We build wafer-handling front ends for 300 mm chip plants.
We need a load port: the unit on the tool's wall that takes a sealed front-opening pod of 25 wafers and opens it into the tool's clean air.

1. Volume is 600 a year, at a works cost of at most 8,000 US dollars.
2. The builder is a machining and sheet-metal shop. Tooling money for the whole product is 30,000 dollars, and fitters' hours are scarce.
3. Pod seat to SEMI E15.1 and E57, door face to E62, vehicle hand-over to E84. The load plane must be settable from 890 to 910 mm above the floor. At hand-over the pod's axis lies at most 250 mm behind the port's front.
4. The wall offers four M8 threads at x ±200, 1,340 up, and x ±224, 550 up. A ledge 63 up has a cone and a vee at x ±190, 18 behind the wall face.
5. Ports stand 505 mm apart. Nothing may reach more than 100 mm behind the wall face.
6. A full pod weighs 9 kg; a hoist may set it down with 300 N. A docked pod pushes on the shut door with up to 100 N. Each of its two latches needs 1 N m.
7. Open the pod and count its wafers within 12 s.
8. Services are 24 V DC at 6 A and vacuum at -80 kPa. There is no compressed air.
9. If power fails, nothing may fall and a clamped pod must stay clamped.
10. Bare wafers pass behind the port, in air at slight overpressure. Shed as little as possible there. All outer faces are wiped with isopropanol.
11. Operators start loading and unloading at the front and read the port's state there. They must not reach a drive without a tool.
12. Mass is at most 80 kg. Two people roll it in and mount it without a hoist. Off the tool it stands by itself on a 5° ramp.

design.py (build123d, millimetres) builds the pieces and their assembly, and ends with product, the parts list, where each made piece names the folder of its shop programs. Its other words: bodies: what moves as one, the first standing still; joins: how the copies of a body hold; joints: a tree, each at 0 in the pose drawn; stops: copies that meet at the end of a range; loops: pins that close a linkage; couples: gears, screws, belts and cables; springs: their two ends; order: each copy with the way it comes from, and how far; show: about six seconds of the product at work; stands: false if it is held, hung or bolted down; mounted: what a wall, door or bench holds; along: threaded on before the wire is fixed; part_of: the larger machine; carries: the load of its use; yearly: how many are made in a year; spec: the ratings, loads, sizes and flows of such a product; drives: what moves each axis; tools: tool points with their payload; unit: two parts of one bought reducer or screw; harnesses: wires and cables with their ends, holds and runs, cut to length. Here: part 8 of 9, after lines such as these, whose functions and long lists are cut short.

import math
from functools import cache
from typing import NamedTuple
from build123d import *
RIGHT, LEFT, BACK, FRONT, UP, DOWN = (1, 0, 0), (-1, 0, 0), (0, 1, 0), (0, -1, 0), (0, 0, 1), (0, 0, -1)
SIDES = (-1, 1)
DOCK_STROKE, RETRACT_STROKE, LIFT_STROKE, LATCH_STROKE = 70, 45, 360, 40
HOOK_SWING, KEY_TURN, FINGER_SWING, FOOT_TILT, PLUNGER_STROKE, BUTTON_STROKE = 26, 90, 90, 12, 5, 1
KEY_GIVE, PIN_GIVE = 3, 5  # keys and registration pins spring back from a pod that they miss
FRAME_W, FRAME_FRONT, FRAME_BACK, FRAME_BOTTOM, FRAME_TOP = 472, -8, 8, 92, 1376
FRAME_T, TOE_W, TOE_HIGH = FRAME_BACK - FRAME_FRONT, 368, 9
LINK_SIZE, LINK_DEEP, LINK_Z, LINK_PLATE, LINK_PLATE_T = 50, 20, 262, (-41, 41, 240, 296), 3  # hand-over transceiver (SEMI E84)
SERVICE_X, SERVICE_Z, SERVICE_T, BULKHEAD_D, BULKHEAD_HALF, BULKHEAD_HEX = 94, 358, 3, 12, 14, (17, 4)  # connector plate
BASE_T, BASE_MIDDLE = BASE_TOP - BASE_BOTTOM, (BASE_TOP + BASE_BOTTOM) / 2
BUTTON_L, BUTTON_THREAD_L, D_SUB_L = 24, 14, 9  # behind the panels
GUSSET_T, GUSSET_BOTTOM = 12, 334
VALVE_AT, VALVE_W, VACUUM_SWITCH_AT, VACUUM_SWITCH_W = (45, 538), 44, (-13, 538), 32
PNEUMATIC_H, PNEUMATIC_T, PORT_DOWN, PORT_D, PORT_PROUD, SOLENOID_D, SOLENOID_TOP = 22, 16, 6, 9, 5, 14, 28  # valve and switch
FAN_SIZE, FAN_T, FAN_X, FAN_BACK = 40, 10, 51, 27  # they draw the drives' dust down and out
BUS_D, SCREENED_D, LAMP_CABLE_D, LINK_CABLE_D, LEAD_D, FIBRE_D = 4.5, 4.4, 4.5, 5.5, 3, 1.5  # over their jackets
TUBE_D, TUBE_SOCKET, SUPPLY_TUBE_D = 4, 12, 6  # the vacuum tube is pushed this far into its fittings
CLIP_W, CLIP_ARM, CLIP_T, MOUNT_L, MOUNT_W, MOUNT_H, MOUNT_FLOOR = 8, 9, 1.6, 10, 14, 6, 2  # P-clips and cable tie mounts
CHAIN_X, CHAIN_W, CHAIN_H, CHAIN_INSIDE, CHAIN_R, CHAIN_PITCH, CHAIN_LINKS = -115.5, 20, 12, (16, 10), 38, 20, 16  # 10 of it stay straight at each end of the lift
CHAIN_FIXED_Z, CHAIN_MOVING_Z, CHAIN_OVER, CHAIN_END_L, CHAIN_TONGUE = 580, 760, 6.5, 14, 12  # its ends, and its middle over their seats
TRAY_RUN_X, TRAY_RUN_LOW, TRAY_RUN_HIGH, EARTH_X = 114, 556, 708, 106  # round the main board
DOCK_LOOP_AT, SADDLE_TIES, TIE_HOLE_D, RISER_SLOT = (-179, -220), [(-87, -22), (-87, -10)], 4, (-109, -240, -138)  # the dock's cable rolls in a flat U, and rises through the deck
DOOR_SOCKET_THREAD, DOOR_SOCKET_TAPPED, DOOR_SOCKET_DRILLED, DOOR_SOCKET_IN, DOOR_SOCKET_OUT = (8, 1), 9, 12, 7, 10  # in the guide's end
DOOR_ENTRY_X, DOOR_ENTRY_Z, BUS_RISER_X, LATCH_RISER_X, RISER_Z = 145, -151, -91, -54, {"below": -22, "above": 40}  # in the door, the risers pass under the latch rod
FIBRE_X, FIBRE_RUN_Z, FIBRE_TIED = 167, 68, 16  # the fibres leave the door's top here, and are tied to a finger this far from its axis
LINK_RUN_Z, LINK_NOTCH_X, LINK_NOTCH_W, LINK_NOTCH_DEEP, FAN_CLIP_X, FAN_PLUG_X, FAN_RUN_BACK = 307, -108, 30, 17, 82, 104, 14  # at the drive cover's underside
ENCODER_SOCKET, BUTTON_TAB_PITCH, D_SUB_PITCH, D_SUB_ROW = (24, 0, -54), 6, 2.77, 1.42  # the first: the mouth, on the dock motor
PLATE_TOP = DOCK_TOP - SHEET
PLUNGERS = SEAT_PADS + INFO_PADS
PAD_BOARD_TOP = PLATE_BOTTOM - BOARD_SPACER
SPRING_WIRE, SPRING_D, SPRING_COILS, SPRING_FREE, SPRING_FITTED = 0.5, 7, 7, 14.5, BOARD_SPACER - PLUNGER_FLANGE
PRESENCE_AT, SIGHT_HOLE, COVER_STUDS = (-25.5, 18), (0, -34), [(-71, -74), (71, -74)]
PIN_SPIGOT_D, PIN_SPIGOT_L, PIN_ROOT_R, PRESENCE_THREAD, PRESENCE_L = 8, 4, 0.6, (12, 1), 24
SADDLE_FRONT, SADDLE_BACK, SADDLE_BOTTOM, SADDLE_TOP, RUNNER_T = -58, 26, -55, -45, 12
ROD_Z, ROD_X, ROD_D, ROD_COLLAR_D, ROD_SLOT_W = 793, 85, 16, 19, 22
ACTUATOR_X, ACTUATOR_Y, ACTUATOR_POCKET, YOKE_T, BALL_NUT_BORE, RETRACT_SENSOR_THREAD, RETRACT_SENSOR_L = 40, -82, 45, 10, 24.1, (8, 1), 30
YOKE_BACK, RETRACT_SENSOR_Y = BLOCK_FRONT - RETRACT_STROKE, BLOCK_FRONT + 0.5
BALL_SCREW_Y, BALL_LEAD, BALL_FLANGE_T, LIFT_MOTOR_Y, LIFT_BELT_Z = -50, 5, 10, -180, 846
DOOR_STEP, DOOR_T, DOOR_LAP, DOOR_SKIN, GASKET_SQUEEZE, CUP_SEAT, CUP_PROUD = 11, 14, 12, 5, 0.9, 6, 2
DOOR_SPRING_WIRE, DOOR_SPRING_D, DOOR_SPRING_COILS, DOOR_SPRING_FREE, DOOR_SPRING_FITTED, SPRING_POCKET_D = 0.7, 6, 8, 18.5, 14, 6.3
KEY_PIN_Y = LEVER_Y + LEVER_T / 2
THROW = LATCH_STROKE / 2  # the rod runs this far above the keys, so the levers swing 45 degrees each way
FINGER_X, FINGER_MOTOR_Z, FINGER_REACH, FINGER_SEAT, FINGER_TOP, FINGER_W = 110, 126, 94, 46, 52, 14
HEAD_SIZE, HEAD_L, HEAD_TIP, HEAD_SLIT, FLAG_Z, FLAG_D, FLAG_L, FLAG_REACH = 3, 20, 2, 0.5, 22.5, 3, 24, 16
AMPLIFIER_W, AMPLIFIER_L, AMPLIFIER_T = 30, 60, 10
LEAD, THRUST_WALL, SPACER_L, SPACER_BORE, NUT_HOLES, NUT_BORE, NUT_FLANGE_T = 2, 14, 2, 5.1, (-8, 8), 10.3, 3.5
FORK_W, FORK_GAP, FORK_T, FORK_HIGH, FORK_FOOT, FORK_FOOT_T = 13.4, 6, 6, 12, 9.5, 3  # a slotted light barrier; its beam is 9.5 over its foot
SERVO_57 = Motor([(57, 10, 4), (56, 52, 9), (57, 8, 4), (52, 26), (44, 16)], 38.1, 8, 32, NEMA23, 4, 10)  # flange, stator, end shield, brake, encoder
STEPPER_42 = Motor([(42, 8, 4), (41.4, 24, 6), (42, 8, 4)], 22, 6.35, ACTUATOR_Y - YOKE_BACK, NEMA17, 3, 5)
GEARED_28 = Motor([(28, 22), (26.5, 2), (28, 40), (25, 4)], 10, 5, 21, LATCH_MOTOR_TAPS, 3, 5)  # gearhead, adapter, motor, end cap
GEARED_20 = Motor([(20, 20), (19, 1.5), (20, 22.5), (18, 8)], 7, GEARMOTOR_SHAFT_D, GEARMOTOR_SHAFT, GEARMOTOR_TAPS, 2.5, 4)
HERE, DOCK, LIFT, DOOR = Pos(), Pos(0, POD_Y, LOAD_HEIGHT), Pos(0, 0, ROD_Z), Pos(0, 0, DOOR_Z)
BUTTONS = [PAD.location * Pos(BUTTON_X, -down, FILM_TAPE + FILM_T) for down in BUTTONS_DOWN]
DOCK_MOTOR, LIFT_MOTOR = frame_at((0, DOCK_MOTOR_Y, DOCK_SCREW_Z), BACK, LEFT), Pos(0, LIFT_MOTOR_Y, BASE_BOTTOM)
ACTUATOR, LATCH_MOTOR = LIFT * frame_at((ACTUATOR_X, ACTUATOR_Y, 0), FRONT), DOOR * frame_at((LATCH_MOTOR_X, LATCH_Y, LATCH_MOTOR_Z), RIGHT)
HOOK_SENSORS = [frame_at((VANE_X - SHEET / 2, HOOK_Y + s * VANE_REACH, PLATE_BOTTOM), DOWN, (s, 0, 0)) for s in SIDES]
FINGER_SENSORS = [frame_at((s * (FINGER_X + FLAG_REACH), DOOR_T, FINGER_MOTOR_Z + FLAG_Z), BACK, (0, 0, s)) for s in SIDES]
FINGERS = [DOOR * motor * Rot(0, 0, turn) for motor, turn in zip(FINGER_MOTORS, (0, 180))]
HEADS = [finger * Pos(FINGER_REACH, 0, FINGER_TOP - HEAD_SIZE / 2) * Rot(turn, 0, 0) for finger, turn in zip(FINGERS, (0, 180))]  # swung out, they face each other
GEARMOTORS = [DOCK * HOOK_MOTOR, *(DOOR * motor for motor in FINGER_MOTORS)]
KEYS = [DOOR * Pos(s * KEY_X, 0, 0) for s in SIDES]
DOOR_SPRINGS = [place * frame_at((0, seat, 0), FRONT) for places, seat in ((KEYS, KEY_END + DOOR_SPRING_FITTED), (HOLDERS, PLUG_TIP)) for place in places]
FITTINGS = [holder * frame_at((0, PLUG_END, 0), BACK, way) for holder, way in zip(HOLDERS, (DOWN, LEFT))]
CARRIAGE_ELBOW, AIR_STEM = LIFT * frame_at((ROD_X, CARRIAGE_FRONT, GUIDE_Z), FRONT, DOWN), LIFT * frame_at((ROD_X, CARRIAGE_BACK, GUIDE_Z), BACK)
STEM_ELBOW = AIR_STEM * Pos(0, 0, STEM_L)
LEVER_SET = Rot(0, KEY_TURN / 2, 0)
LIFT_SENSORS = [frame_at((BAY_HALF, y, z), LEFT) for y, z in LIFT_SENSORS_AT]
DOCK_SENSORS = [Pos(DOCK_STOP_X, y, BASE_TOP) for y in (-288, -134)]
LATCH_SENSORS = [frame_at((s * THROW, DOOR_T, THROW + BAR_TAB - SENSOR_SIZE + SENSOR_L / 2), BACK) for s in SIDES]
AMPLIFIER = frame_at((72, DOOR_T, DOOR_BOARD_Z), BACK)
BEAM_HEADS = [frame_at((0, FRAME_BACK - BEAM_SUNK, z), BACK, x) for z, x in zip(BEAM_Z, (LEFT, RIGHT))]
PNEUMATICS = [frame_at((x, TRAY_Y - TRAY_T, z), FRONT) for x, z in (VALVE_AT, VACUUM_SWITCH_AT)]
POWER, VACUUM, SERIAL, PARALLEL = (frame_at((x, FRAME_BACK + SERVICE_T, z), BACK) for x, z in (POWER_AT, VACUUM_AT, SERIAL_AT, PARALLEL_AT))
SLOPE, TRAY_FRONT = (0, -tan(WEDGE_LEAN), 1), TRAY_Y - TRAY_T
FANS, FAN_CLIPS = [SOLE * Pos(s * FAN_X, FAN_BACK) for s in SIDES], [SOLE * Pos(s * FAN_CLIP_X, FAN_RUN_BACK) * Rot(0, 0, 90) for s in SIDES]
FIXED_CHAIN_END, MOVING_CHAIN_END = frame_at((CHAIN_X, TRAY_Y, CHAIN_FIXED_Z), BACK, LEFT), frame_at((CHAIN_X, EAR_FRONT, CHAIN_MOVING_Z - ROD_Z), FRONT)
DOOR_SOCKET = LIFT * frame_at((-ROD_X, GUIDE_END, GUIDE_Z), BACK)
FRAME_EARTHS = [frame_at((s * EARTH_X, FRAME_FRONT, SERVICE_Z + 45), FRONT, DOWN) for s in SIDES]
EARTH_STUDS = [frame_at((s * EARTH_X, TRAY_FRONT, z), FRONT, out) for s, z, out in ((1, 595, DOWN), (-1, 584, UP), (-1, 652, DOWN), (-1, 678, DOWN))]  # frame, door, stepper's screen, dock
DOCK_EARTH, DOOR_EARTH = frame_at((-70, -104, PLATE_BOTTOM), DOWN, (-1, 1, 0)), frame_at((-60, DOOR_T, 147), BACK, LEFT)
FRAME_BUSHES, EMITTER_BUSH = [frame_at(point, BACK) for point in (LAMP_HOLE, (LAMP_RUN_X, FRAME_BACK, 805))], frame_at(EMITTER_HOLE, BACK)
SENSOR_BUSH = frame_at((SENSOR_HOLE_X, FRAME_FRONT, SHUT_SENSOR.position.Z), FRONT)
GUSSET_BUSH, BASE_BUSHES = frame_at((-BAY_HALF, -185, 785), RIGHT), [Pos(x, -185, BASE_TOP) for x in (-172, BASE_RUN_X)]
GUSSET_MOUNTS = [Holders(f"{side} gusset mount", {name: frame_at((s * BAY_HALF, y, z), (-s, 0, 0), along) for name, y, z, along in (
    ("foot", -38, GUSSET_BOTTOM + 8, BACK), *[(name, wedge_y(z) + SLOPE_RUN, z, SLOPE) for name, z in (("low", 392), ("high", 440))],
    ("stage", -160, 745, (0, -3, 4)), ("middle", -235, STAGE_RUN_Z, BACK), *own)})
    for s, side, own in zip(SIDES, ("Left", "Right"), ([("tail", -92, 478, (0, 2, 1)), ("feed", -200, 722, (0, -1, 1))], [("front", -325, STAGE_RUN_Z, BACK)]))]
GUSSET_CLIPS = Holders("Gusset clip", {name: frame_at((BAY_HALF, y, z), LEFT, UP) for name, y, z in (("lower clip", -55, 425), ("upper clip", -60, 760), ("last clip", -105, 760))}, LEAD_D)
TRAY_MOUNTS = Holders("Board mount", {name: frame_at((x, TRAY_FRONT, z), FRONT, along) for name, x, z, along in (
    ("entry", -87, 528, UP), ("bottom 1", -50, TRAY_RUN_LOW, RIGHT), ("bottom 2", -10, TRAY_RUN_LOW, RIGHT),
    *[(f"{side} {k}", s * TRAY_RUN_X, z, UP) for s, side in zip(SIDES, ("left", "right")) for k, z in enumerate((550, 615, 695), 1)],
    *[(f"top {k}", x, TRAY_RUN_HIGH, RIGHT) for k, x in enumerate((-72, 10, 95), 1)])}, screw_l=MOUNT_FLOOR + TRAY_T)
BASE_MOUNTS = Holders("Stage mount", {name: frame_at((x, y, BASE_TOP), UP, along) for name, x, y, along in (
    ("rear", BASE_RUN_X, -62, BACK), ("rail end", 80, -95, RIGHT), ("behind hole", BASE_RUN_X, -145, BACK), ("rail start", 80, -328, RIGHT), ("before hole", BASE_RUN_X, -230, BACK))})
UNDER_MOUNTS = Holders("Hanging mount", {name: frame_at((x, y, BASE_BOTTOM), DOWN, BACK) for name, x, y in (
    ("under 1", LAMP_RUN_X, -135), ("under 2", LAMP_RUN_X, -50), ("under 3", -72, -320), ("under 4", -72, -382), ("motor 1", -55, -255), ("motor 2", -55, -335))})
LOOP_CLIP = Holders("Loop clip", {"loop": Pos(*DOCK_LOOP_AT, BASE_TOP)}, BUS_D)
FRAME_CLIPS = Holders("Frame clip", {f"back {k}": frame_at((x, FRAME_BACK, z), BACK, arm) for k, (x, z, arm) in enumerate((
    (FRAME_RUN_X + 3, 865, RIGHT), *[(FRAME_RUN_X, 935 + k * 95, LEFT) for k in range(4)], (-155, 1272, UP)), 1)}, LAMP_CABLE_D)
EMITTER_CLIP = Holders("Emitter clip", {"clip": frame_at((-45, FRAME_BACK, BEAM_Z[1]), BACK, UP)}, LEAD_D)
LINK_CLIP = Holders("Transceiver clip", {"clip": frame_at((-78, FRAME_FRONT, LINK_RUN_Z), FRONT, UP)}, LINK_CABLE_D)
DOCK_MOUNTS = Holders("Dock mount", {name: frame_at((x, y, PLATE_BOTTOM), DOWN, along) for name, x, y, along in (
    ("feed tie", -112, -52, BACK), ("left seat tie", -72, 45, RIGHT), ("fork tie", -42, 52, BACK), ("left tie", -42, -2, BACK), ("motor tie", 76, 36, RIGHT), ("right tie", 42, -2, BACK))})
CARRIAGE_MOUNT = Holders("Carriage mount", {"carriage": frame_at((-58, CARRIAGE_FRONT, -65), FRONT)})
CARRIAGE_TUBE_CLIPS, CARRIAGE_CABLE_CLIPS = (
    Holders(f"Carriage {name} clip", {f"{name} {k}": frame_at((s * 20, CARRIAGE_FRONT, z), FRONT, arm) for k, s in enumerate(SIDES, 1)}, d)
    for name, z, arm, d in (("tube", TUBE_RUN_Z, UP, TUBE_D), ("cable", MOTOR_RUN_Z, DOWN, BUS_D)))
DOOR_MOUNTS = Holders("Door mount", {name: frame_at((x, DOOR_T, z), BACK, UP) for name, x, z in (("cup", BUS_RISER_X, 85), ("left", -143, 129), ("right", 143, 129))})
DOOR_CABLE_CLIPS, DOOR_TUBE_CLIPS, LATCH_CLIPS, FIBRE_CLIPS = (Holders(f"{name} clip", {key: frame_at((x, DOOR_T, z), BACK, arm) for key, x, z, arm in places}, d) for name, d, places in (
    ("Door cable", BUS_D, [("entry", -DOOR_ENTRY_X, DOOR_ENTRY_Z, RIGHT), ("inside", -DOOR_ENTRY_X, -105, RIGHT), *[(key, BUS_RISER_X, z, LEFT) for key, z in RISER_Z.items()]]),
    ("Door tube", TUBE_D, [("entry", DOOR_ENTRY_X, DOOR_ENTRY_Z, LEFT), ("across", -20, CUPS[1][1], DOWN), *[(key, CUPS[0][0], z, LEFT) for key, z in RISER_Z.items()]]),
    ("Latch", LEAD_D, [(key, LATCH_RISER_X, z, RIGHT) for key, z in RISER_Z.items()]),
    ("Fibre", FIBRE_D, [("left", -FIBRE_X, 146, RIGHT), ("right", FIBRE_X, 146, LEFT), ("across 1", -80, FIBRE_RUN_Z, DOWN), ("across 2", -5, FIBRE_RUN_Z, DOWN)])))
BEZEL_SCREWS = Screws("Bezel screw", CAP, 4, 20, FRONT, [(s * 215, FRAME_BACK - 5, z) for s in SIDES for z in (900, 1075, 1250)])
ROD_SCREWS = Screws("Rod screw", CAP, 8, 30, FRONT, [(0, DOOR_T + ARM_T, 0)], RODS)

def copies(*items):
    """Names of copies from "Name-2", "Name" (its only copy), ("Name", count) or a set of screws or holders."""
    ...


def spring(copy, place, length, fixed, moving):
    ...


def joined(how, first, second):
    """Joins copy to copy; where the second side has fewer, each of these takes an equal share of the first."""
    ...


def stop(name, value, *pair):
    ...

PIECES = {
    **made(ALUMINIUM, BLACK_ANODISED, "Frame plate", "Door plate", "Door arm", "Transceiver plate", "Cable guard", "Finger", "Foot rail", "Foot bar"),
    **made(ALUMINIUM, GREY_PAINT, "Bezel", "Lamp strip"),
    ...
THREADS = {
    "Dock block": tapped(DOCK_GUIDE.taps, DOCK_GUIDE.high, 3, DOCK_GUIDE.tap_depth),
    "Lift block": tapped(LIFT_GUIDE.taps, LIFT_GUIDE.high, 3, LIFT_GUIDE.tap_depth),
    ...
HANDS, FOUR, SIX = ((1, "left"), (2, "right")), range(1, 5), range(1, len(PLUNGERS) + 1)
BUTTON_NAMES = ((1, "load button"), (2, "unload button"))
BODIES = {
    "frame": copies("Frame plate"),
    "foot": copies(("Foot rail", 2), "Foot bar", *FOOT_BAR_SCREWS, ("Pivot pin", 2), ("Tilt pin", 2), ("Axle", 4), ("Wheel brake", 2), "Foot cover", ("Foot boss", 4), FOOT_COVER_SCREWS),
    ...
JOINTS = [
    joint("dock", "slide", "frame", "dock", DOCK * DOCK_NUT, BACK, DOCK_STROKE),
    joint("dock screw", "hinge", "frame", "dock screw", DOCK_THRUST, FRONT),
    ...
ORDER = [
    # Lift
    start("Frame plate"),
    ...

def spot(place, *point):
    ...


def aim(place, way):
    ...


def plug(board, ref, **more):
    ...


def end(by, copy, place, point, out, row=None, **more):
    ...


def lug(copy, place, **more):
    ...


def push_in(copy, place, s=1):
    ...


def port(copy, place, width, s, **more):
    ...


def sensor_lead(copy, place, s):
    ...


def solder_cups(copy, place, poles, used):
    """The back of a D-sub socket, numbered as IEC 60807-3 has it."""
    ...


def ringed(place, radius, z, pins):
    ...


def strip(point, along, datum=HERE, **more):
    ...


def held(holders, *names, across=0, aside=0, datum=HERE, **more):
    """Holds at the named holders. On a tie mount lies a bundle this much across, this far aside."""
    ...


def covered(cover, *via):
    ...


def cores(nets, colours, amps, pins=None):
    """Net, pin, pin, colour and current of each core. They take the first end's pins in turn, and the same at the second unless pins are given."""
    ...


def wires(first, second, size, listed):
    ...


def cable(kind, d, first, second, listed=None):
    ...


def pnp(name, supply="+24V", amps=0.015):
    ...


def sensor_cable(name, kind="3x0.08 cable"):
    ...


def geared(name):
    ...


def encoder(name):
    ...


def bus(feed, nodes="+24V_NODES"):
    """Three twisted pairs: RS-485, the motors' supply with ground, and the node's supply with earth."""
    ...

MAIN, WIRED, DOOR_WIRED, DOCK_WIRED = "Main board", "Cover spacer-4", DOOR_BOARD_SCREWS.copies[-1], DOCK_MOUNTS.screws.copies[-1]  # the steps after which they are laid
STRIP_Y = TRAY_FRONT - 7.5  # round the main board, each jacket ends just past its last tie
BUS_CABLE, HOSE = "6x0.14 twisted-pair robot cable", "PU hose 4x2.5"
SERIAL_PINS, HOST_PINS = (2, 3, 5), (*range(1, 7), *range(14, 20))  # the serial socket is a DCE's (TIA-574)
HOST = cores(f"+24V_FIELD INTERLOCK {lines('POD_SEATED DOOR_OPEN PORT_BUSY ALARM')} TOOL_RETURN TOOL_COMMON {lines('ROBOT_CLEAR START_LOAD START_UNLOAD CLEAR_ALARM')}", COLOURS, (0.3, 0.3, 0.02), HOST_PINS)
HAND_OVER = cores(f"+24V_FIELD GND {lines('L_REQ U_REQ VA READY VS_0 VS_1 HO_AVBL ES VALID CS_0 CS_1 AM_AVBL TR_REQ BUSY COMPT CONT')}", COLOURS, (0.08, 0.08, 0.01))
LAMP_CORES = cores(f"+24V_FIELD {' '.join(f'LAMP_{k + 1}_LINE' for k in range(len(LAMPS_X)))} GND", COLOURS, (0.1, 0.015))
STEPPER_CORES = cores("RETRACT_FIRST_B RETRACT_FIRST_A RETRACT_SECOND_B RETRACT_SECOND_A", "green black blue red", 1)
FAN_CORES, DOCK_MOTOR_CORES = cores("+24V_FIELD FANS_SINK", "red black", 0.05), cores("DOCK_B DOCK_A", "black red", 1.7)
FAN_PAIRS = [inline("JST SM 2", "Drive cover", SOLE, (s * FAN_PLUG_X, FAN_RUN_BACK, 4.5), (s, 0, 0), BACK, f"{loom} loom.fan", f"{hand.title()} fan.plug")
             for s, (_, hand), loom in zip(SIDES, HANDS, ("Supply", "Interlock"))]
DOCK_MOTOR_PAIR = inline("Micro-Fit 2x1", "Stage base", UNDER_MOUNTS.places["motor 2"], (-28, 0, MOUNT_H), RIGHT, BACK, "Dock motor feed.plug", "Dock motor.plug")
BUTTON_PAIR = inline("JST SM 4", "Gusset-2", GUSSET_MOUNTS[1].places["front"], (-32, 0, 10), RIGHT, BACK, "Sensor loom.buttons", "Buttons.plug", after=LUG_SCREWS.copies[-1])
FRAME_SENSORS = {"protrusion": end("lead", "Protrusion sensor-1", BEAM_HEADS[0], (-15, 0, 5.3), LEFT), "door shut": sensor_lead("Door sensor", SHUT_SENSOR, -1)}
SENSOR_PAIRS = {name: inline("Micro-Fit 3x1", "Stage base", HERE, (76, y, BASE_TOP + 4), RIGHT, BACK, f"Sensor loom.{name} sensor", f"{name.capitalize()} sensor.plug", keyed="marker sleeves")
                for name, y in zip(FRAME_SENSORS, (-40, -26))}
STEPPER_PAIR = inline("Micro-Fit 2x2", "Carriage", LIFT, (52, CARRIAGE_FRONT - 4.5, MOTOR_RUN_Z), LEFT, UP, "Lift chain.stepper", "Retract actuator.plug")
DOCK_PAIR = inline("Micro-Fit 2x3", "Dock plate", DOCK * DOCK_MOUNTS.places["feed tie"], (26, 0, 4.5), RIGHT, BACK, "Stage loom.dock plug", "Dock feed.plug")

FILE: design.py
# Supply: 24 V DC, 6 A from the tool, cut by the tool's emergency stop: power socket, main board with its 5 A fuse and series diodes. Behind it stand fuses of 2 A for the door's motors and 1 A for the hook's
# (0.14 mm2 and AWG26), 0.5 A for the two nodes and 1.5 A for sensors, lamps, fans, valve and interlock loop (0.08 mm2 and AWG28 at least).
# A relay on the main board, held by the tool's interlock loop at the 25-pole socket, feeds the drivers of all seven motors; the loop itself feeds the brake, which holds the door when it opens.
# Drivers on the main board: lift servo 3.5 A and brake 0.25 A, dock servo 1.7 A, retract stepper 1 A, valve 0.06 A, fans 2 x 0.05 A, lamps 8 x 10 mA. The supply bears one axis at a time.
# The door board and the info board each hang on six cores: 24 V, the relay's 24 V for their motors, ground, RS-485 and earth. The first drives the latch motor, 0.7 A, and the finger motors, 2 x 0.15 A; the second the hook motor, 0.15 A.
# Inputs: lift, dock, door, retract and protrusion sensors, vacuum switch, buttons and transceiver directly; latch and finger sensors and the mapping beam's amplifier through the door board;
# plungers, presence and hook sensors through the info board. The beam is only made with both fingers out. The order of the moves is kept by the controller's program, not by a mechanical lock.
# Earth: the socket's third pole, frame, board plate, and from its studs the dock plate, the door and the stepper cable's screen. The anodising is spot-faced off under each ring.
# Vacuum: -80 kPa from the tool, bulkhead, valve, switch, chain, stem, tee, elbow, pins, cups.
HARNESSES = [
    # From the connector plate up the two gussets, outside the carriage's way
    {"name": "Supply loom", "after": WIRED,
     "ends": {"inlet": end("lead", "Power socket", POWER, (0, 0, -BULKHEAD_HALF), DOWN, pins=ringed(POWER * Rot(0, 0, 30), 2.5, -BULKHEAD_HALF, ("1", "3", "PE"))),
              "earth": lug("Frame plate", FRAME_EARTHS[0]), "power": plug(MAIN, "J1", fitted_in_place=True),
              "d-sub": solder_cups("Serial socket", SERIAL, 9, SERIAL_PINS), "serial": plug(MAIN, "J22"), "fan": FAN_PAIRS[0][0], "left fan": plug(MAIN, "J7"),
              "link": end("lead", "Transceiver", HERE, (0, FRAME_FRONT - 8, LINK_Z + LINK_SIZE / 2), UP), "link strip": strip((0, STRIP_Y, TRAY_RUN_LOW), RIGHT), "transceiver": plug(MAIN, "J20")},
     "holds": {**held(LINK_CLIP, "clip"), **held(GUSSET_MOUNTS[0], "foot", "low", "high", across=8.5), **held(TRAY_MOUNTS, "entry", across=8.5), **held(TRAY_MOUNTS, "bottom 1", "bottom 2", across=6)},
     "runs": [["inlet", 40, "earth"], covered("twisted", "inlet", 41, "foot"), covered("twisted", "d-sub", 58, "foot"), ["link", 95, "clip", 74, [-110, -16, 322], "foot"], ["fan", 93, "low"],
              ["foot", 67, "low", 53, "high", 105, [-102, -116, 484], "entry", 53, "bottom 1", 40, "bottom 2", 10, "link strip", 38, "transceiver"],
              covered("twisted", "entry", 78, "power"), ["entry", 60, "left fan"], covered("twisted", "entry", 75, "serial")],
     "wires": [*wires("power", "inlet", "AWG18", cores("GND VIN", "blue brown", 6, (3, 1))), ["PE", "inlet.PE", "earth.1", "AWG18 green-yellow"],
               *wires("serial", "d-sub", "AWG26", cores("TXD RXD GND", "yellow green black", 0.01, SERIAL_PINS)), *wires("left fan", "fan", "AWG26", FAN_CORES),
               *wires("transceiver", "link strip", "AWG28", HAND_OVER)],
     "cables": [cable("18x0.08 cable", LINK_CABLE_D, "link strip", "link", HAND_OVER)]},
    {"name": "Interlock loom", "after": WIRED,
     "ends": {"d-sub": solder_cups("Interlock socket", PARALLEL, 25, HOST_PINS), "host": plug(MAIN, "J21"), "earth": lug("Frame plate", FRAME_EARTHS[1]), "stud": lug("Earth stud-1", EARTH_STUDS[0]),
              "bulkhead": end("fitting", "Vacuum bulkhead", VACUUM, (0, 0, -BULKHEAD_HALF), DOWN), "valve": port("Vacuum valve", PNEUMATICS[0], VALVE_W, 1),
              "lift down sensor": sensor_lead("Lift sensor-2", LIFT_SENSORS[1], -1), "lift down": plug(MAIN, "J15"), "fan": FAN_PAIRS[1][0], "right fan": plug(MAIN, "J8")},
     "holds": {**held(GUSSET_MOUNTS[1], "foot", "low", "high", across=8), **held(GUSSET_CLIPS, "lower clip"), **held(TRAY_MOUNTS, "right 1", across=6.5), **held(TRAY_MOUNTS, "right 2", across=LEAD_D)},
     "runs": [covered("braid", "d-sub", 52, "foot"), ["earth", 64, "foot"], ["bulkhead", 38, "foot"], ["fan", 90, "low"], ["lift down sensor", 36, "lower clip", 46, "high"],
              covered("braid", "foot", 66, "low", 53, "high", 117, "right 1"), ["high", 120, "valve"], ["right 1", 75, "host"], ["right 1", 55, "right fan"], ["right 1", 36, "stud"], ["right 1", 65, "right 2", 66, "lift down"]],
     "wires": [*wires("host", "d-sub", "AWG26", HOST), ["PE", "earth.1", "stud.1", "AWG18 green-yellow"], *wires("right fan", "fan", "AWG26", FAN_CORES)],
     "cables": [sensor_cable("lift down"), cable(HOSE, TUBE_D, "bulkhead", "valve")]},
    # The fans come off with the drive cover: drawn forward, it bares their plugs
    *[{"name": f"{hand.title()} fan", "after": "Fan clip-2",
       "ends": {"fan": end("lead", f"Fan-{k}", FANS[k - 1], (s * FAN_SIZE / 2, FAN_RUN_BACK - FAN_BACK, CLIP_T + 1), (s, 0, 0)), "plug": FAN_PAIRS[k - 1][1]},
       "holds": {"clip": {"by": f"Fan clip-{k}", "at": spot(FAN_CLIPS[k - 1], 0, 0, CLIP_T + 1), "along": RIGHT}},
       "runs": [["fan", 11, "clip", 10.5, "plug"]], "wires": wires("plug", "fan", "AWG26", FAN_CORES)} for s, (k, hand) in zip(SIDES, HANDS)],
    # Beside the main board
    {"name": "Valve", "after": WIRED, "ends": {"valve": plug(MAIN, "J6"), "coil": end("lead", "Vacuum valve", PNEUMATICS[0], (0, SOLENOID_D / 2, SOLENOID_TOP - 5), BACK)},
     "runs": [covered("twisted", "valve", 35, "coil")], "wires": wires("valve", "coil", "AWG26", cores("+24V_FIELD VALVE_SINK", "red black", 0.06))},
    {"name": "Vacuum switch", "after": WIRED, "ends": {"vacuum": plug(MAIN, "J16"), "switch": end("lead", "Vacuum switch", PNEUMATICS[1], (-11, 7.5, PNEUMATIC_T), UP)},
     "runs": [covered("twisted", "vacuum", 38, "switch")], "wires": wires("vacuum", "switch", "AWG26", pnp("vacuum", "+24V_FIELD"))},
    {"name": "Valve tube", "after": "Vacuum switch-1",
     "ends": {"valve": port("Vacuum valve", PNEUMATICS[0], VALVE_W, -1), "switch": port("Vacuum switch", PNEUMATICS[1], VACUUM_SWITCH_W, 1)},
     "runs": [["valve", 10, "switch"]], "cables": [cable(HOSE, TUBE_D, "valve", "switch")]},
    {"name": "Lift motor", "after": WIRED, "ends": {"lift motor": plug(MAIN, "J25"), "motor": end("lead", "Lift motor", LIFT_MOTOR, (-28.5, 0, -66), LEFT)},
     "runs": [covered("twisted", "lift motor", 100, "motor")], "wires": wires("lift motor", "motor", "AWG18", cores("LIFT_B LIFT_A", "black red", 3.5))},
    {"name": "Brake", "after": WIRED, "ends": {"brake": plug(MAIN, "J5"), "coil": end("lead", "Lift motor", LIFT_MOTOR, (-26, 0, -88), LEFT)},
     "runs": [covered("twisted", "brake", 80, "coil")], "wires": wires("brake", "coil", "AWG24", cores("INTERLOCK BRAKE_SINK", "yellow blue", 0.25))},
    {"name": "Lift encoder", "after": WIRED, "ends": {"lift encoder": plug(MAIN, "J26"), "encoder": end("lead", "Lift motor", LIFT_MOTOR, (14, 0, -SERVO_57.length), DOWN)},
     "runs": [covered("twisted", "lift encoder", 55, "encoder")], "wires": wires("lift encoder", "encoder", "AWG26", encoder("LIFT"))},
    # Stage. The dock motor's pair hangs under the base, apart from the signals; its encoder's screen is crimped in with ground at the board
    {"name": "Dock motor feed", "after": WIRED, "ends": {"dock motor": plug(MAIN, "J23"), "plug": DOCK_MOTOR_PAIR[0]},
     "holds": {**held(GUSSET_MOUNTS[0], "feed", across=3.5), **held(UNDER_MOUNTS, "motor 1", "motor 2", across=3.5)},
     "runs": [covered("twisted", "dock motor", 95, "feed", 136, "motor 1", 80, "motor 2", 20, "plug")], "wires": wires("dock motor", "plug", "AWG20", DOCK_MOTOR_CORES)},
    {"name": "Dock motor", "after": WIRED, "ends": {"plug": DOCK_MOTOR_PAIR[1], "motor": end("lead", "Dock motor", DOCK_MOTOR, (21, -15, -42), RIGHT)},
     "runs": [covered("twisted", "plug", 58, "motor")], "wires": wires("plug", "motor", "AWG20", DOCK_MOTOR_CORES)},
    {"name": "Stage loom", "after": WIRED,
     "ends": {"lamps": plug(MAIN, "J19"), "lamp strip": strip((-42, STRIP_Y, TRAY_RUN_HIGH + 5), RIGHT), "lamp board": plug("Lamp board", "J1"),
              "dock encoder": plug(MAIN, "J24"), "encoder strip": strip((-58, STRIP_Y, TRAY_RUN_HIGH + 2), RIGHT), "encoder": end("JST PH 4", "Dock motor", DOCK_MOTOR, ENCODER_SOCKET, RIGHT, BACK),
              "dock": plug(MAIN, "J3"), "stud": lug("Earth stud-4", EARTH_STUDS[3]), "dock strip": strip((-2 - TRAY_RUN_X, STRIP_Y, 672), UP), "dock plug": DOCK_PAIR[0]},
     "holds": {**held(TRAY_MOUNTS, "top 1", across=9, aside=2), **held(TRAY_MOUNTS, "left 3", across=BUS_D, aside=2), **held(GUSSET_MOUNTS[0], "stage", across=9.5), **held(GUSSET_MOUNTS[0], "middle", across=SCREENED_D),
               **held(UNDER_MOUNTS, "under 1", "under 2", "under 3", "under 4", across=LAMP_CABLE_D), **held(FRAME_CLIPS, *FRAME_CLIPS.places, after=BEZEL_SCREWS.copies[-1]), **held(LOOP_CLIP, "loop"),
               **{f"saddle {k}": {"tie": "Saddle-1", "at": spot(DOCK, x - TIE_HOLE_D - BUS_D / 2, y, SADDLE_BOTTOM + BUS_D / 2), "along": BACK} for k, (x, y) in enumerate(SADDLE_TIES, 1)}},
     "runs": [["lamps", 45, "lamp strip", 30, "top 1", 75, "stage"], ["dock encoder", 38, "encoder strip", 14, "top 1"], ["stage", 82, "middle", 125, "under 3", 62, "under 4", 70, "encoder"],
              ["stage", 124, spot(GUSSET_BUSH, 3, 0, -GUSSET_T / 2), "under 1", 85, "under 2", 128, spot(FRAME_BUSHES[1], 0, 0, -FRAME_T / 2), "back 1"],
              ["back 1", 70, "back 2", 95, "back 3", 95, "back 4", 95, "back 5", 78, "back 6", 63, spot(FRAME_BUSHES[0], -3, 0, 0), "lamp board"],
              covered("twisted", "dock", 60, "dock strip"), ["stud", 19, "dock strip"], ["dock strip", 23, "left 3", 61, "stage"],
              ["stage", 150, spot(GUSSET_BUSH, -3, 0, -GUSSET_T / 2), spot(BASE_BUSHES[0], 0, 0, -BASE_T / 2), "loop"],
              ["loop", 195, [-178, -265, 838], [-136, -310, 843], [-95, -275, 848], "saddle 1", 12, "saddle 2", 80, "dock plug"]],
     "wires": [*wires("lamps", "lamp strip", "AWG28", LAMP_CORES), *wires("dock encoder", "encoder strip", "AWG26", encoder("DOCK")),
               *wires("dock", "dock strip", "AWG26", bus("+24V_DOCK")[:5]), ["PE", "stud.1", "dock strip.6", "AWG26 green-yellow"]],
     "cables": [cable("10x0.08 cable", LAMP_CABLE_D, "lamp strip", "lamp board", [[f"{net}>{net.rpartition('_')[0]}" if "_" in net else net, *rest] for net, *rest in LAMP_CORES]),
                cable("4x0.14 screened cable", SCREENED_D, "encoder strip", "encoder", encoder("DOCK")), cable(BUS_CABLE, BUS_D, "dock strip", "dock plug", bus("+24V_DOCK"))]},
    {"name": "Emitter", "after": WIRED, "ends": {"emitter": end("lead", "Protrusion sensor-2", BEAM_HEADS[1], (-15, 0, 5.3), LEFT), "lamp board": plug("Lamp board", "J2")},
     "holds": held(EMITTER_CLIP, "clip", after=BEZEL_SCREWS.copies[-1]), "runs": [["emitter", 30, "clip", 64, spot(EMITTER_BUSH, 0, 0, 0), "lamp board"]],
     "cables": [cable("2x0.08 cable", LEAD_D, "lamp board", "emitter", cores("+24V GND", "brown blue", 0.015))]},
    {"name": "Sensor loom", "after": WIRED,
     "ends": {"undocked": plug(MAIN, "J9"), "docked": plug(MAIN, "J10"), "protrusion": plug(MAIN, "J11"), "door shut": plug(MAIN, "J13"), "lift up": plug(MAIN, "J14"),
              "undocked sensor": sensor_lead("Dock sensor-1", DOCK_SENSORS[0], -1), "docked sensor": sensor_lead("Dock sensor-2", DOCK_SENSORS[1], 1),
              **{f"{name} sensor": pair[0] for name, pair in SENSOR_PAIRS.items()},
              "lift up sensor": sensor_lead("Lift sensor-1", LIFT_SENSORS[0], 1), "load": plug(MAIN, "J17"), "unload": plug(MAIN, "J18"), "buttons": BUTTON_PAIR[0]},
     "holds": {**held(BASE_MOUNTS, "rear", "behind hole", across=6), **held(BASE_MOUNTS, "rail end", "rail start", "before hole", across=LEAD_D), **held(GUSSET_CLIPS, "upper clip", "last clip"),
               **held(GUSSET_MOUNTS[1], "stage", across=7.5), **held(GUSSET_MOUNTS[1], "middle", "front", across=3), **held(TRAY_MOUNTS, "top 3", across=7.5), **held(TRAY_MOUNTS, "right 3", across=3)},
     "runs": [["protrusion sensor", 40, "rear"], ["door shut sensor", 51, "rear"], ["rear", 83, "behind hole"], ["docked sensor", 47, "rail end", 65, "behind hole"],
              ["behind hole", 132, spot(BASE_BUSHES[1], 0, 2, -BASE_T / 2), "stage"], ["undocked sensor", 47, "rail start", 112, "before hole", 136, spot(BASE_BUSHES[1], 0, -4, -BASE_T / 2), "stage"],
              ["stage", 62, "top 3"], ["lift up sensor", 46, "upper clip", 45, "last clip", 78, "top 3"],
              ["top 3", 66, "lift up"], ["top 3", 68, "door shut"], ["top 3", 72, "protrusion"], ["top 3", 76, "docked"], ["top 3", 85, "undocked"],
              covered("braid", "buttons", 21, "front", 90, "middle", 79, "stage", 62, "right 3"), ["right 3", 45, "load"], ["right 3", 55, "unload"]],
     "wires": [*wires("load", "buttons", "AWG26", cores("+24V_FIELD LOAD_LINE", "red green", 0.005)), *wires("unload", "buttons", "AWG26", cores("+24V_FIELD UNLOAD_LINE", "red yellow", 0.005, (3, 4)))],
     "cables": [sensor_cable(name) for name in ("undocked", "docked", "protrusion", "door shut", "lift up")]},

    *[{"name": f"{name.capitalize()} sensor", "after": WIRED, "ends": {"plug": SENSOR_PAIRS[name][1], "sensor": FRAME_SENSORS[name]},
       "runs": [run], "cables": [cable("3x0.08 cable", LEAD_D, "plug", "sensor", pnp(name, "+24V_FIELD"))]}
      for name, run in zip(FRAME_SENSORS, (["sensor", 97, spot(SENSOR_BUSH, -2, 1, -4), "plug"], ["sensor", 75, spot(SENSOR_BUSH, 2, -1, -4), "plug"]))],
    {"name": "Buttons", "after": "Nose lug-4",
     "ends": {"plug": BUTTON_PAIR[1], **{name: end("spade 2.8", f"Button body-{k}", BUTTONS[k - 1], (0, 0, -BUTTON_L), DOWN, BACK, pitch=BUTTON_TAB_PITCH) for k, name in BUTTON_NAMES}},
     "runs": [covered("twisted", "plug", 90, "load button"), covered("twisted", "plug", 80, "unload button")],
     "wires": [*wires("load button", "plug", "AWG24", cores("+24V_FIELD LOAD_LINE", "red green", 0.005)), *wires("unload button", "plug", "AWG24", cores("+24V_FIELD UNLOAD_LINE", "red yellow", 0.005, (3, 4)))]},
    # Under the dock plate, wired on the bench
    {"name": "Dock feed", "after": DOCK_WIRED, "ends": {"plug": DOCK_PAIR[1], "bus": plug("Info board", "J1"), "earth": lug("Dock plate", DOCK * DOCK_EARTH)},
     "holds": held(DOCK_MOUNTS, "feed tie", across=3, datum=DOCK), "runs": [covered("twisted", "plug", 18, "feed tie", 78, "bus"), ["feed tie", 58, "earth"]],
     "wires": [*wires("plug", "bus", "AWG26", bus("+24V_DOCK>+24V_MOTORS", "+24V_NODES>+24V")[:5]), ["PE", "plug.6", "earth.1", "AWG22 green-yellow"]]},
    {"name": "Dock sensors", "after": DOCK_WIRED,
     "ends": {"hook shut": plug("Info board", "J2"), "hook open": plug("Info board", "J3"), "presence": plug("Info board", "J4"), "left seat": plug("Info board", "J6"), "seat": plug("Seat board-1", "J1"),
              **{name: end("lead", f"Hook sensor-{k}", DOCK * HOOK_SENSORS[k - 1], (-s * FORK_W / 2, 0, FORK_FOOT_T), (-s, 0, 0)) for s, k, name in zip(SIDES, (1, 2), ("open fork", "shut fork"))},
              "eye": end("lead", "Presence sensor", DOCK, (*PRESENCE_AT, PLATE_TOP - PRESENCE_L), DOWN)},
     "holds": {**held(DOCK_MOUNTS, "left seat tie", "fork tie", across=2, datum=DOCK), **held(DOCK_MOUNTS, "left tie", across=3.5, datum=DOCK)},
     "runs": [covered("twisted", "seat", 31.5, "left seat tie", 62, "left tie"), covered("twisted", "shut fork", 36, "fork tie", 52, "left tie"), covered("twisted", "open fork", 44, "left tie"), covered("twisted", "eye", 33, "left tie"),
              ["left tie", 32, "left seat"], ["left tie", 36, "hook shut"], ["left tie", 43, "hook open"], ["left tie", 53, "presence"]],
     "wires": [*wires("left seat", "seat", "AWG28", cores("+3V3 LEFT_SEAT>SEATED GND", "red white black", 0.01)),
               *[wire for name, sensor in (("hook shut", "shut fork"), ("hook open", "open fork"), ("presence", "eye")) for wire in wires(name, sensor, "AWG28", pnp(name))]]},
    {"name": "Hook motor", "after": DOCK_WIRED,
     "ends": {"hook": plug("Info board", "J5"), "right seat": plug("Info board", "J7"), "seat": plug("Seat board-2", "J1"), "motor": end("lead", "Gearmotor-1", GEARMOTORS[0], (0, 0, -GEARED_20.length), DOWN)},
     "holds": held(DOCK_MOUNTS, "motor tie", "right tie", across=3.5, datum=DOCK),
     "runs": [covered("twisted", "seat", 58, "motor tie"), ["motor", 28, "motor tie", 56, "right tie", 39, "hook"], ["right tie", 32, "right seat"]],
     "wires": [*wires("hook", "motor", "AWG26", geared("HOOK")), *wires("right seat", "seat", "AWG28", cores("+3V3 RIGHT_SEAT>SEATED GND", "red white black", 0.01))]},
    # To the carriage: the door's cable is threaded through its guide and soldered to the socket, then all four lines are laid in the chain before the board plate goes in; the tails come round its lower edge
    {"name": "Lift chain", "after": "Energy chain-1",
     "ends": {"door": plug(MAIN, "J2", after=WIRED, fitted_in_place=True), "door stud": lug("Earth stud-2", EARTH_STUDS[1], after=WIRED, fitted_in_place=True),
              "door strip": strip((3 - TRAY_RUN_X, TRAY_FRONT - 13, 578), UP),
              "socket": end("solder", "Door socket", DOOR_SOCKET, (0, 0, -DOOR_SOCKET_IN), DOWN, pins=ringed(DOOR_SOCKET, 1.5, -DOOR_SOCKET_IN, "123456"), fitted_in_place=True),
              "retract motor": plug(MAIN, "J4", after=WIRED), "screen stud": lug("Earth stud-3", EARTH_STUDS[2], after=WIRED), "motor strip": strip((-TRAY_RUN_X, STRIP_Y, 626), UP), "stepper": STEPPER_PAIR[0],
              "retracted": plug(MAIN, "J12", after=WIRED), "retracted sensor": end("lead", "Retract sensor", LIFT, (-ACTUATOR_X, RETRACT_SENSOR_Y + RETRACT_SENSOR_L, 0), BACK),
              "switch": port("Vacuum switch", PNEUMATICS[1], VACUUM_SWITCH_W, -1, after=WIRED), "elbow": push_in("Elbow-2", CARRIAGE_ELBOW)},
     "holds": {"fixed": {"tie": "Chain end-1", "at": spot(FIXED_CHAIN_END, 0, -CHAIN_PITCH, CHAIN_OVER), "along": UP, "after": WIRED},
               "moving": {"tie": "Chain end-2", "at": spot(LIFT * MOVING_CHAIN_END, 0, -CHAIN_PITCH, CHAIN_OVER), "along": UP},
               **held(GUSSET_MOUNTS[0], "tail", across=9, after=WIRED), **held(TRAY_MOUNTS, "left 1", across=9, after=WIRED), **held(TRAY_MOUNTS, "left 2", across=7, after=WIRED), **held(TRAY_MOUNTS, "left 3", across=LEAD_D, aside=-2, after=WIRED),
               **held(TRAY_MOUNTS, "top 1", "top 2", across=LEAD_D, aside=-5, after=WIRED), **held(CARRIAGE_MOUNT, "carriage", across=6.5, datum=LIFT),
               **held(CARRIAGE_TUBE_CLIPS, "tube 1", "tube 2", datum=LIFT), **held(CARRIAGE_CABLE_CLIPS, "cable 1", "cable 2", datum=LIFT)},
     "runs": [{"via": ["fixed", (CHAIN_LINKS + 2) * CHAIN_PITCH, "moving"], "chain": True},
              ["fixed", 98, "tail", 104, "left 1"], ["left 1", 29, "door strip"], covered("twisted", "door strip", 45, "door"), ["door strip", 30, "door stud"],
              ["left 1", 65, "left 2", 11, "motor strip"], covered("twisted", "motor strip", 45, "retract motor"), ["motor strip", 20, "screen stud"], ["left 2", 80, "left 3", 49, "top 1", 82, "top 2", 70, "retracted"],
              ["fixed", 101, [-85, -112, 532], "switch"],
              ["moving", 135, spot(LIFT, -100, -46, -75), spot(LIFT, -ROD_X, -53, -42), "socket"], ["moving", 117, spot(LIFT, -88, -38, -83), "cable 1", 40, "cable 2", 24, "stepper"],
              ["moving", 73, spot(LIFT, -96, -38, -74), "carriage"], ["carriage", 85, spot(LIFT, -ACTUATOR_X, -41, -30), "retracted sensor"], ["carriage", 38.5, "tube 1", 40, "tube 2", 80, "elbow"]],
     "wires": [*wires("door", "door strip", "AWG26", bus("+24V_DOOR")[:5]), ["PE", "door stud.1", "door strip.6", "AWG26 green-yellow"],
               *wires("retract motor", "motor strip", "AWG26", STEPPER_CORES), ["PE", "screen stud.1", "motor strip.screen", "AWG26 green-yellow"]],
     "cables": [cable(BUS_CABLE, BUS_D, "door strip", "socket", bus("+24V_DOOR")), cable("4x0.14 screened robot cable", SCREENED_D, "motor strip", "stepper", STEPPER_CORES),
                sensor_cable("retracted", "3x0.08 robot cable"), cable(HOSE, TUBE_D, "switch", "elbow")]},
    {"name": "Retract actuator", "after": "Energy chain-1", "ends": {"plug": STEPPER_PAIR[1], "motor": end("lead", "Retract actuator", ACTUATOR, (0, -21, 2.5 - STEPPER_42.length), FRONT, RIGHT)},
     "runs": [covered("twisted", "plug", 75, spot(LIFT, 62, -48, -58), "motor")], "wires": wires("plug", "motor", "AWG26", STEPPER_CORES)},
    # The door comes off at one angled plug and one push-in elbow. From these, cable and tube rise beside the arm in free bows, which take up the retraction
    {"name": "Door cable", "after": DOOR_WIRED,
     "ends": {"plug": end("M8 6", "Door socket", DOOR_SOCKET, (0, 0, DOOR_SOCKET_OUT), UP, exit=LEFT, amps=2, after=ROD_SCREWS.copies[-1]),
              "strip": strip((-84, DOOR_T + 11, 118), (1, 0, 1), DOOR, body="door"), "bus": plug("Door board", "J1"), "earth": lug("Door plate", DOOR * DOOR_EARTH)},
     "holds": {**held(DOOR_CABLE_CLIPS, *DOOR_CABLE_CLIPS.places, datum=DOOR), **held(DOOR_MOUNTS, "cup", across=BUS_D, datum=DOOR)},
     "runs": [["plug", 180, "entry", 46, "inside", 103, "below", 62, "above", 45.5, "cup", 36, "strip"], covered("twisted", "strip", 55, "bus"), ["strip", 37, "earth"]],
     "wires": [*wires("strip", "bus", "AWG26", bus("+24V_DOOR>+24V_MOTORS", "+24V_NODES>+24V")[:5]), ["PE", "strip.6", "earth.1", "AWG26 green-yellow"]],
     "cables": [cable(BUS_CABLE, BUS_D, "plug", "strip", bus("+24V_DOOR"))]},
    {"name": "Door tube", "after": DOOR_WIRED, "ends": {"elbow": {**push_in("Elbow-3", STEM_ELBOW), "after": ROD_SCREWS.copies[-1]}, "tee": push_in("Tee", FITTINGS[1], -1)},
     "holds": held(DOOR_TUBE_CLIPS, "entry", datum=DOOR), "runs": [["elbow", 175, "entry", 88, "tee"]], "cables": [cable(HOSE, TUBE_D, "elbow", "tee")]},
    {"name": "Cup tube", "after": DOOR_WIRED, "ends": {"tee": push_in("Tee", FITTINGS[1]), "elbow": push_in("Elbow-1", FITTINGS[0])},
     "holds": held(DOOR_TUBE_CLIPS, "across", *RISER_Z, datum=DOOR), "runs": [["tee", 79, "across", 105, "below", 62, "above", 56, "elbow"]], "cables": [cable(HOSE, TUBE_D, "tee", "elbow")]},
    {"name": "Latch motor", "after": DOOR_WIRED, "ends": {"motor": end("lead", "Latch motor", LATCH_MOTOR, (0, 0, -GEARED_28.length), DOWN), "latch motor": plug("Door board", "J2")},
     "holds": held(LATCH_CLIPS, *RISER_Z, datum=DOOR), "runs": [covered("twisted", "motor", 58, "below", 62, "above", 75, "latch motor")],
     "wires": wires("latch motor", "motor", "AWG22", cores("LATCH_A LATCH_B", "red black", 0.7))},
    *[{"name": f"{name.title()} sensor", "after": DOOR_WIRED, "ends": {"plug": plug("Door board", ref), "sensor": sensor_lead(f"Latch sensor-{k}", DOOR * LATCH_SENSORS[k - 1], -1)},
       "runs": [covered("twisted", "plug", 45, "sensor")], "wires": wires("plug", "sensor", "AWG28", pnp(name))} for k, name, ref in ((1, "unlatched", "J6"), (2, "latched", "J5"))],
    {"name": "Amplifier", "after": DOOR_WIRED, "ends": {"mapper": plug("Door board", "J9"), "amplifier": end("lead", "Fibre amplifier", DOOR * AMPLIFIER, (-8, -AMPLIFIER_L / 2, AMPLIFIER_T / 2), FRONT)},
     "runs": [covered("twisted", "mapper", 60, "amplifier")], "wires": wires("mapper", "amplifier", "AWG28", pnp("mapper", amps=0.04))},
    *[{"name": f"{hand.title()} finger", "after": DOOR_WIRED,
       "ends": {"finger": plug("Door board", motor_ref), "parked": plug("Door board", fork_ref), "motor": end("lead", f"Gearmotor-{k + 1}", GEARMOTORS[k], (0, 9, 4 - GEARED_20.length), BACK),
                "fork": end("lead", f"Finger sensor-{k}", DOOR * FINGER_SENSORS[k - 1], (0, FORK_FOOT, FORK_FOOT_T / 2), BACK, RIGHT)},
       "holds": {"mount": held(DOOR_MOUNTS, hand, across=2, datum=DOOR)[hand], "tie": {"tie": f"Gearmotor-{k + 1}", "at": spot(GEARMOTORS[k], 0, 11.8, -24), "along": UP}},
       "runs": [covered("twisted", "fork", 28, "mount", 50, "tie", 103, "parked"), covered("twisted", "motor", 28, "tie", 89, "finger")],
       "wires": [*wires("finger", "motor", "AWG26", geared(f"{hand.upper()}_FINGER")), *wires("parked", "fork", "AWG28", pnp(f"{hand} parked"))]}
      for (k, hand), motor_ref, fork_ref in zip(HANDS, ("J4", "J3"), ("J8", "J7"))],
    # The mapping heads' multi-core plastic fibres are made for bends of 4 at rest and 10 in motion
    *[{"name": f"{hand.title()} fibre", "after": DOOR_WIRED,
       "ends": {"head": end("lead", f"Mapping head-{k}", HEADS[k - 1], (HEAD_TIP - HEAD_L, 0, 0), LEFT),
                "amplifier": end("fitting", "Fibre amplifier", DOOR * AMPLIFIER, (6 + s * 3.5, AMPLIFIER_L / 2, AMPLIFIER_T / 2), BACK)},
       "holds": {"tie": {"tie": f"Finger-{k}", "at": spot(FINGERS[k - 1], FIBRE_TIED, 0, FINGER_TOP + 0.3), "along": aim(FINGERS[k - 1], (-8, 0, 1))},
                 "clip": held(FIBRE_CLIPS, hand, datum=DOOR)[hand], **held(FIBRE_CLIPS, *way[1::2], datum=DOOR)},
       "runs": [["head", 60.2, "tie", 95, "clip", *way, "amplifier"]], "cables": [cable("plastic fibre", FIBRE_D, "head", "amplifier")]}
      for s, (k, hand), way in zip(SIDES, HANDS, ([130, "across 1", 75, "across 2", 95], [165]))],
]

product = {
    "name": "300 mm FOUP load port",
    "yearly": 600,
    "part_of": "wafer handling front end",
    "pieces": {name: {**piece, **({"threads": THREADS[name]} if name in THREADS else {})} for name, piece in PIECES.items()},
    "bodies": BODIES,
    "joins": [
        *joined("glue", ("Nose lug", 4), "Nose"), *joined("glue", ("Foot boss", 4), "Foot cover"), *joined("glue", "Door gasket", "Door plate"), *joined("glue", ("Mapping head", 2), ("Finger", 2)),
        *joined("snap", "Transceiver plug", "Transceiver"),
        # These stick by adhesive tape
        *joined("glue", "Lamp strip", "Bezel"), *joined("glue", "Pad film", "Nose"), *joined("glue", "Button film", "Nose"), *joined("glue", ("Fan clip", 2), "Drive cover"),
        *joined("glue", "Cover grommet", "Drive cover"),
        *[[f"Bumper-{k}", "Screw support-1" if k < 3 else "Stage base-1", "glue"] for k in FOUR],
        *[[lamp, "Lamp board-1", "solder"] for lamp in copies(("Yellow lamp", 2), ("Green lamp", 3), "Orange lamp", ("White lamp", 2))],
        # Self-clinching: the sheet flows into an undercut, and the shank has no interference
        *joined("press", ("Standoff", 6), "Board plate"), *joined("press", ("Earth stud", 4), "Board plate"), *joined("press", ("Cover stud", 2), "Dock cover"),
        # The inner rings are push fits: the lock nuts clamp them, but the ball screw floats in its bottom one
        *joined("press", ("Thrust bearing inner", 4), ("Lead screw", 2)), *joined("press", "Top bearing inner", "Ball screw"), *joined("press", "Bottom bearing inner", "Ball screw"),
        # With their interference in the sizes
        *[[bush, "Frame plate-1", "press"] for bush in copies(("Wire bush", 2), "Emitter bush", "Sensor bush")],
        *[[f"Stage bush-{k}", plate, "press"] for k, plate in enumerate(copies("Gusset", "Stage base", "Stage base"), 1)],
        *joined("press", ("Pivot pin", 2), ("Foot rail", 2)), *joined("press", ("Tilt pin", 2), ("Foot rail", 2)),
        *joined("press", ("Axle", 4), ("Foot rail", 2)), *joined("press", ("Stage dowel", 2), "Stage base"), *joined("press", ("Dock stop", 2), "Stage base"),
        *joined("press", ("Ball bush", 2), "Bush block"), *joined("press", ("Key bush", 2), "Door plate"), *joined("press", ("Key pin", 2), ("Key sleeve", 2)),
        *joined("press", "Hook pin", "Hook shaft"), *joined("press", ("Finger pin", 2), ("Finger shaft", 2)), *joined("press", ("Finger flag", 2), ("Finger shaft", 2)),
        *joined("press", ("Lift rail pin", 3), "Frame plate"), *joined("press", ("Dock rail pin", 2), "Stage base"),
        *joined("press", ("Lift block pin", 2), "Carriage"), *joined("press", ("Dock block pin", 2), "Saddle"), *joined("press", ("Hanger pin", 4), ("Gusset", 2)),
        *joined("press", ("Runner dowel", 2), ("Runner", 2)), *joined("press", ("Door dowel", 2), "Door plate"), *joined("press", ("Stop cap", 2), ("Ball bush", 2)),
        *joined("press", ("Drive pin", 2), "Latch rod"), *joined("press", ("Latch stop", 2), "Door plate"),
        *[[f"Thrust bearing outer-{k}", "Dock drive housing-1" if k < 3 else "Latch bracket-1", "press"] for k in FOUR],
        *joined("press", "Top bearing outer", "Stage base"), *joined("press", "Bottom bearing outer", "Screw support"),
    ],
    "joints": JOINTS,
    "stops": [
        stop("dock", 0, "Saddle", "Dock stop-1"), stop("dock", DOCK_STROKE, "Saddle", "Dock stop-2"),
        stop("lift", 0, "Carriage", "Bumper-3"), stop("lift", LIFT_STROKE, "Carriage", "Bumper-1"),
        stop("retract", 0, "Guide rod-1", "Stop cap-1"), stop("retract", RETRACT_STROKE, "Yoke", "Bush block"),
        stop("latch", 0, "Latch rod", "Latch stop-1"), stop("latch", LATCH_STROKE, "Latch rod", "Latch stop-2"),
        *[stop(f"plunger {k}", 0, f"Plunger-{k}", "Dock plate") for k in SIX],
        *[stop(f"plunger {k}", PLUNGER_STROKE, f"Plunger-{k}", f"Seat board-{k}" if k < 3 else "Info board") for k in SIX],
        *[stop(f"{hand} key give", end, f"Latch key-{k}", f"Key pin-{k}") for k, hand in HANDS for end in (0, KEY_GIVE)],
        *[stop(f"{hand} pin give", end, f"Registration pin-{k}", f"{name}-{k}") for k, hand in HANDS for end, name in ((0, "Cup holder"), (PIN_GIVE, "Holder plug"))],
        stop("foot", 0, "Tilt pin-1", "Leg-1"), stop("foot", FOOT_TILT, "Tilt pin-1", "Leg-1"),
    ],
    "loops": [{"type": "slot", "between": [f"{hand} lever", "latch rod"], "at": tuple((KEYS[k - 1] * Pos(THROW, KEY_PIN_Y, THROW)).position), "axis": BACK, "along": tuple(Plane(LEVER_SET).z_dir)} for k, hand in HANDS],
    "couples": [
        {"follows": "dock screw", "drive": "dock", "ratio": 360 / LEAD, "between": ["Lead screw-1", "Lead nut-1"], "unit": True},
        {"follows": "lift screw", "drive": "lift", "ratio": 360 / BALL_LEAD, "between": ["Ball screw-1", "Ball nut-1"], "unit": True},
        {"follows": "lift rotor", "drive": "lift screw", "between": ["Lift motor pulley-1", "Lift pulley-1"], "belt": "Lift belt-1"},
        {"follows": "latch screw", "drive": "latch", "ratio": 360 / LEAD, "between": ["Lead screw-2", "Lead nut-2"], "unit": True},
        {"follows": "latch rotor", "drive": "latch screw", "between": ["Latch motor pulley-1", "Latch pulley-1"], "belt": "Latch belt-1"},
    ],
    "springs": [
        *[spring(f"Plunger spring-{k}", DOCK * Pos(x, y, PAD_BOARD_TOP), SPRING_FITTED, "dock", f"plunger {k}") for k, (x, y) in zip(SIX, PLUNGERS)],
        *[spring(f"Door spring-{k}", DOOR_SPRINGS[k - 1], DOOR_SPRING_FITTED, f"{hand} lever", f"{hand} key") for k, hand in HANDS],
        *[spring(f"Door spring-{k + 2}", DOOR_SPRINGS[k + 1], DOOR_SPRING_FITTED, "door", f"{hand} pin") for k, hand in HANDS],
    ],
    # Thrust = torque x belt ratio x 2 pi / lead x efficiency (0.35 on a lead screw, 0.85 on the ball screw); the peaks are at the drivers' current limits
    "drives": [
        {"joint": "dock", "by": copies("Dock motor", "Dock motor shaft"), "rated": 130, "peak": 145, "speed": 50, "brake": False},
        {"joint": "hook", "by": ["Gearmotor-1", "Gearmotor shaft-1"], "rated": 0.5, "peak": 1, "speed": 60, "brake": False},
        {"joint": "latch", "by": copies("Latch motor", "Latch motor shaft"), "rated": 135, "peak": 200, "speed": 24, "brake": False},
        {"joint": "retract", "by": copies("Retract actuator", "Retract spindle"), "rated": 130, "peak": 180, "speed": 40, "brake": False},
        {"joint": "lift", "by": copies("Lift motor", "Lift motor shaft"), "rated": 400, "peak": 465, "speed": 120, "brake": True},
        *[{"joint": f"{hand} finger", "by": [f"Gearmotor-{k + 1}", f"Gearmotor shaft-{k + 1}"], "rated": 0.5, "peak": 1, "speed": 120, "brake": False} for k, hand in HANDS],
    ],
    "tools": [{"on": "Dock plate-1", "at": tuple(DOCK.position), "payload_kg": 9}, {"on": "Door plate-1", "at": tuple(DOOR.position), "payload_kg": 1.5}],  # a full pod; its door
    "carries": [{"on": copies(("Locating pin", 3)), "newtons": 90}],
    "harnesses": HARNESSES,
    "order": ORDER,
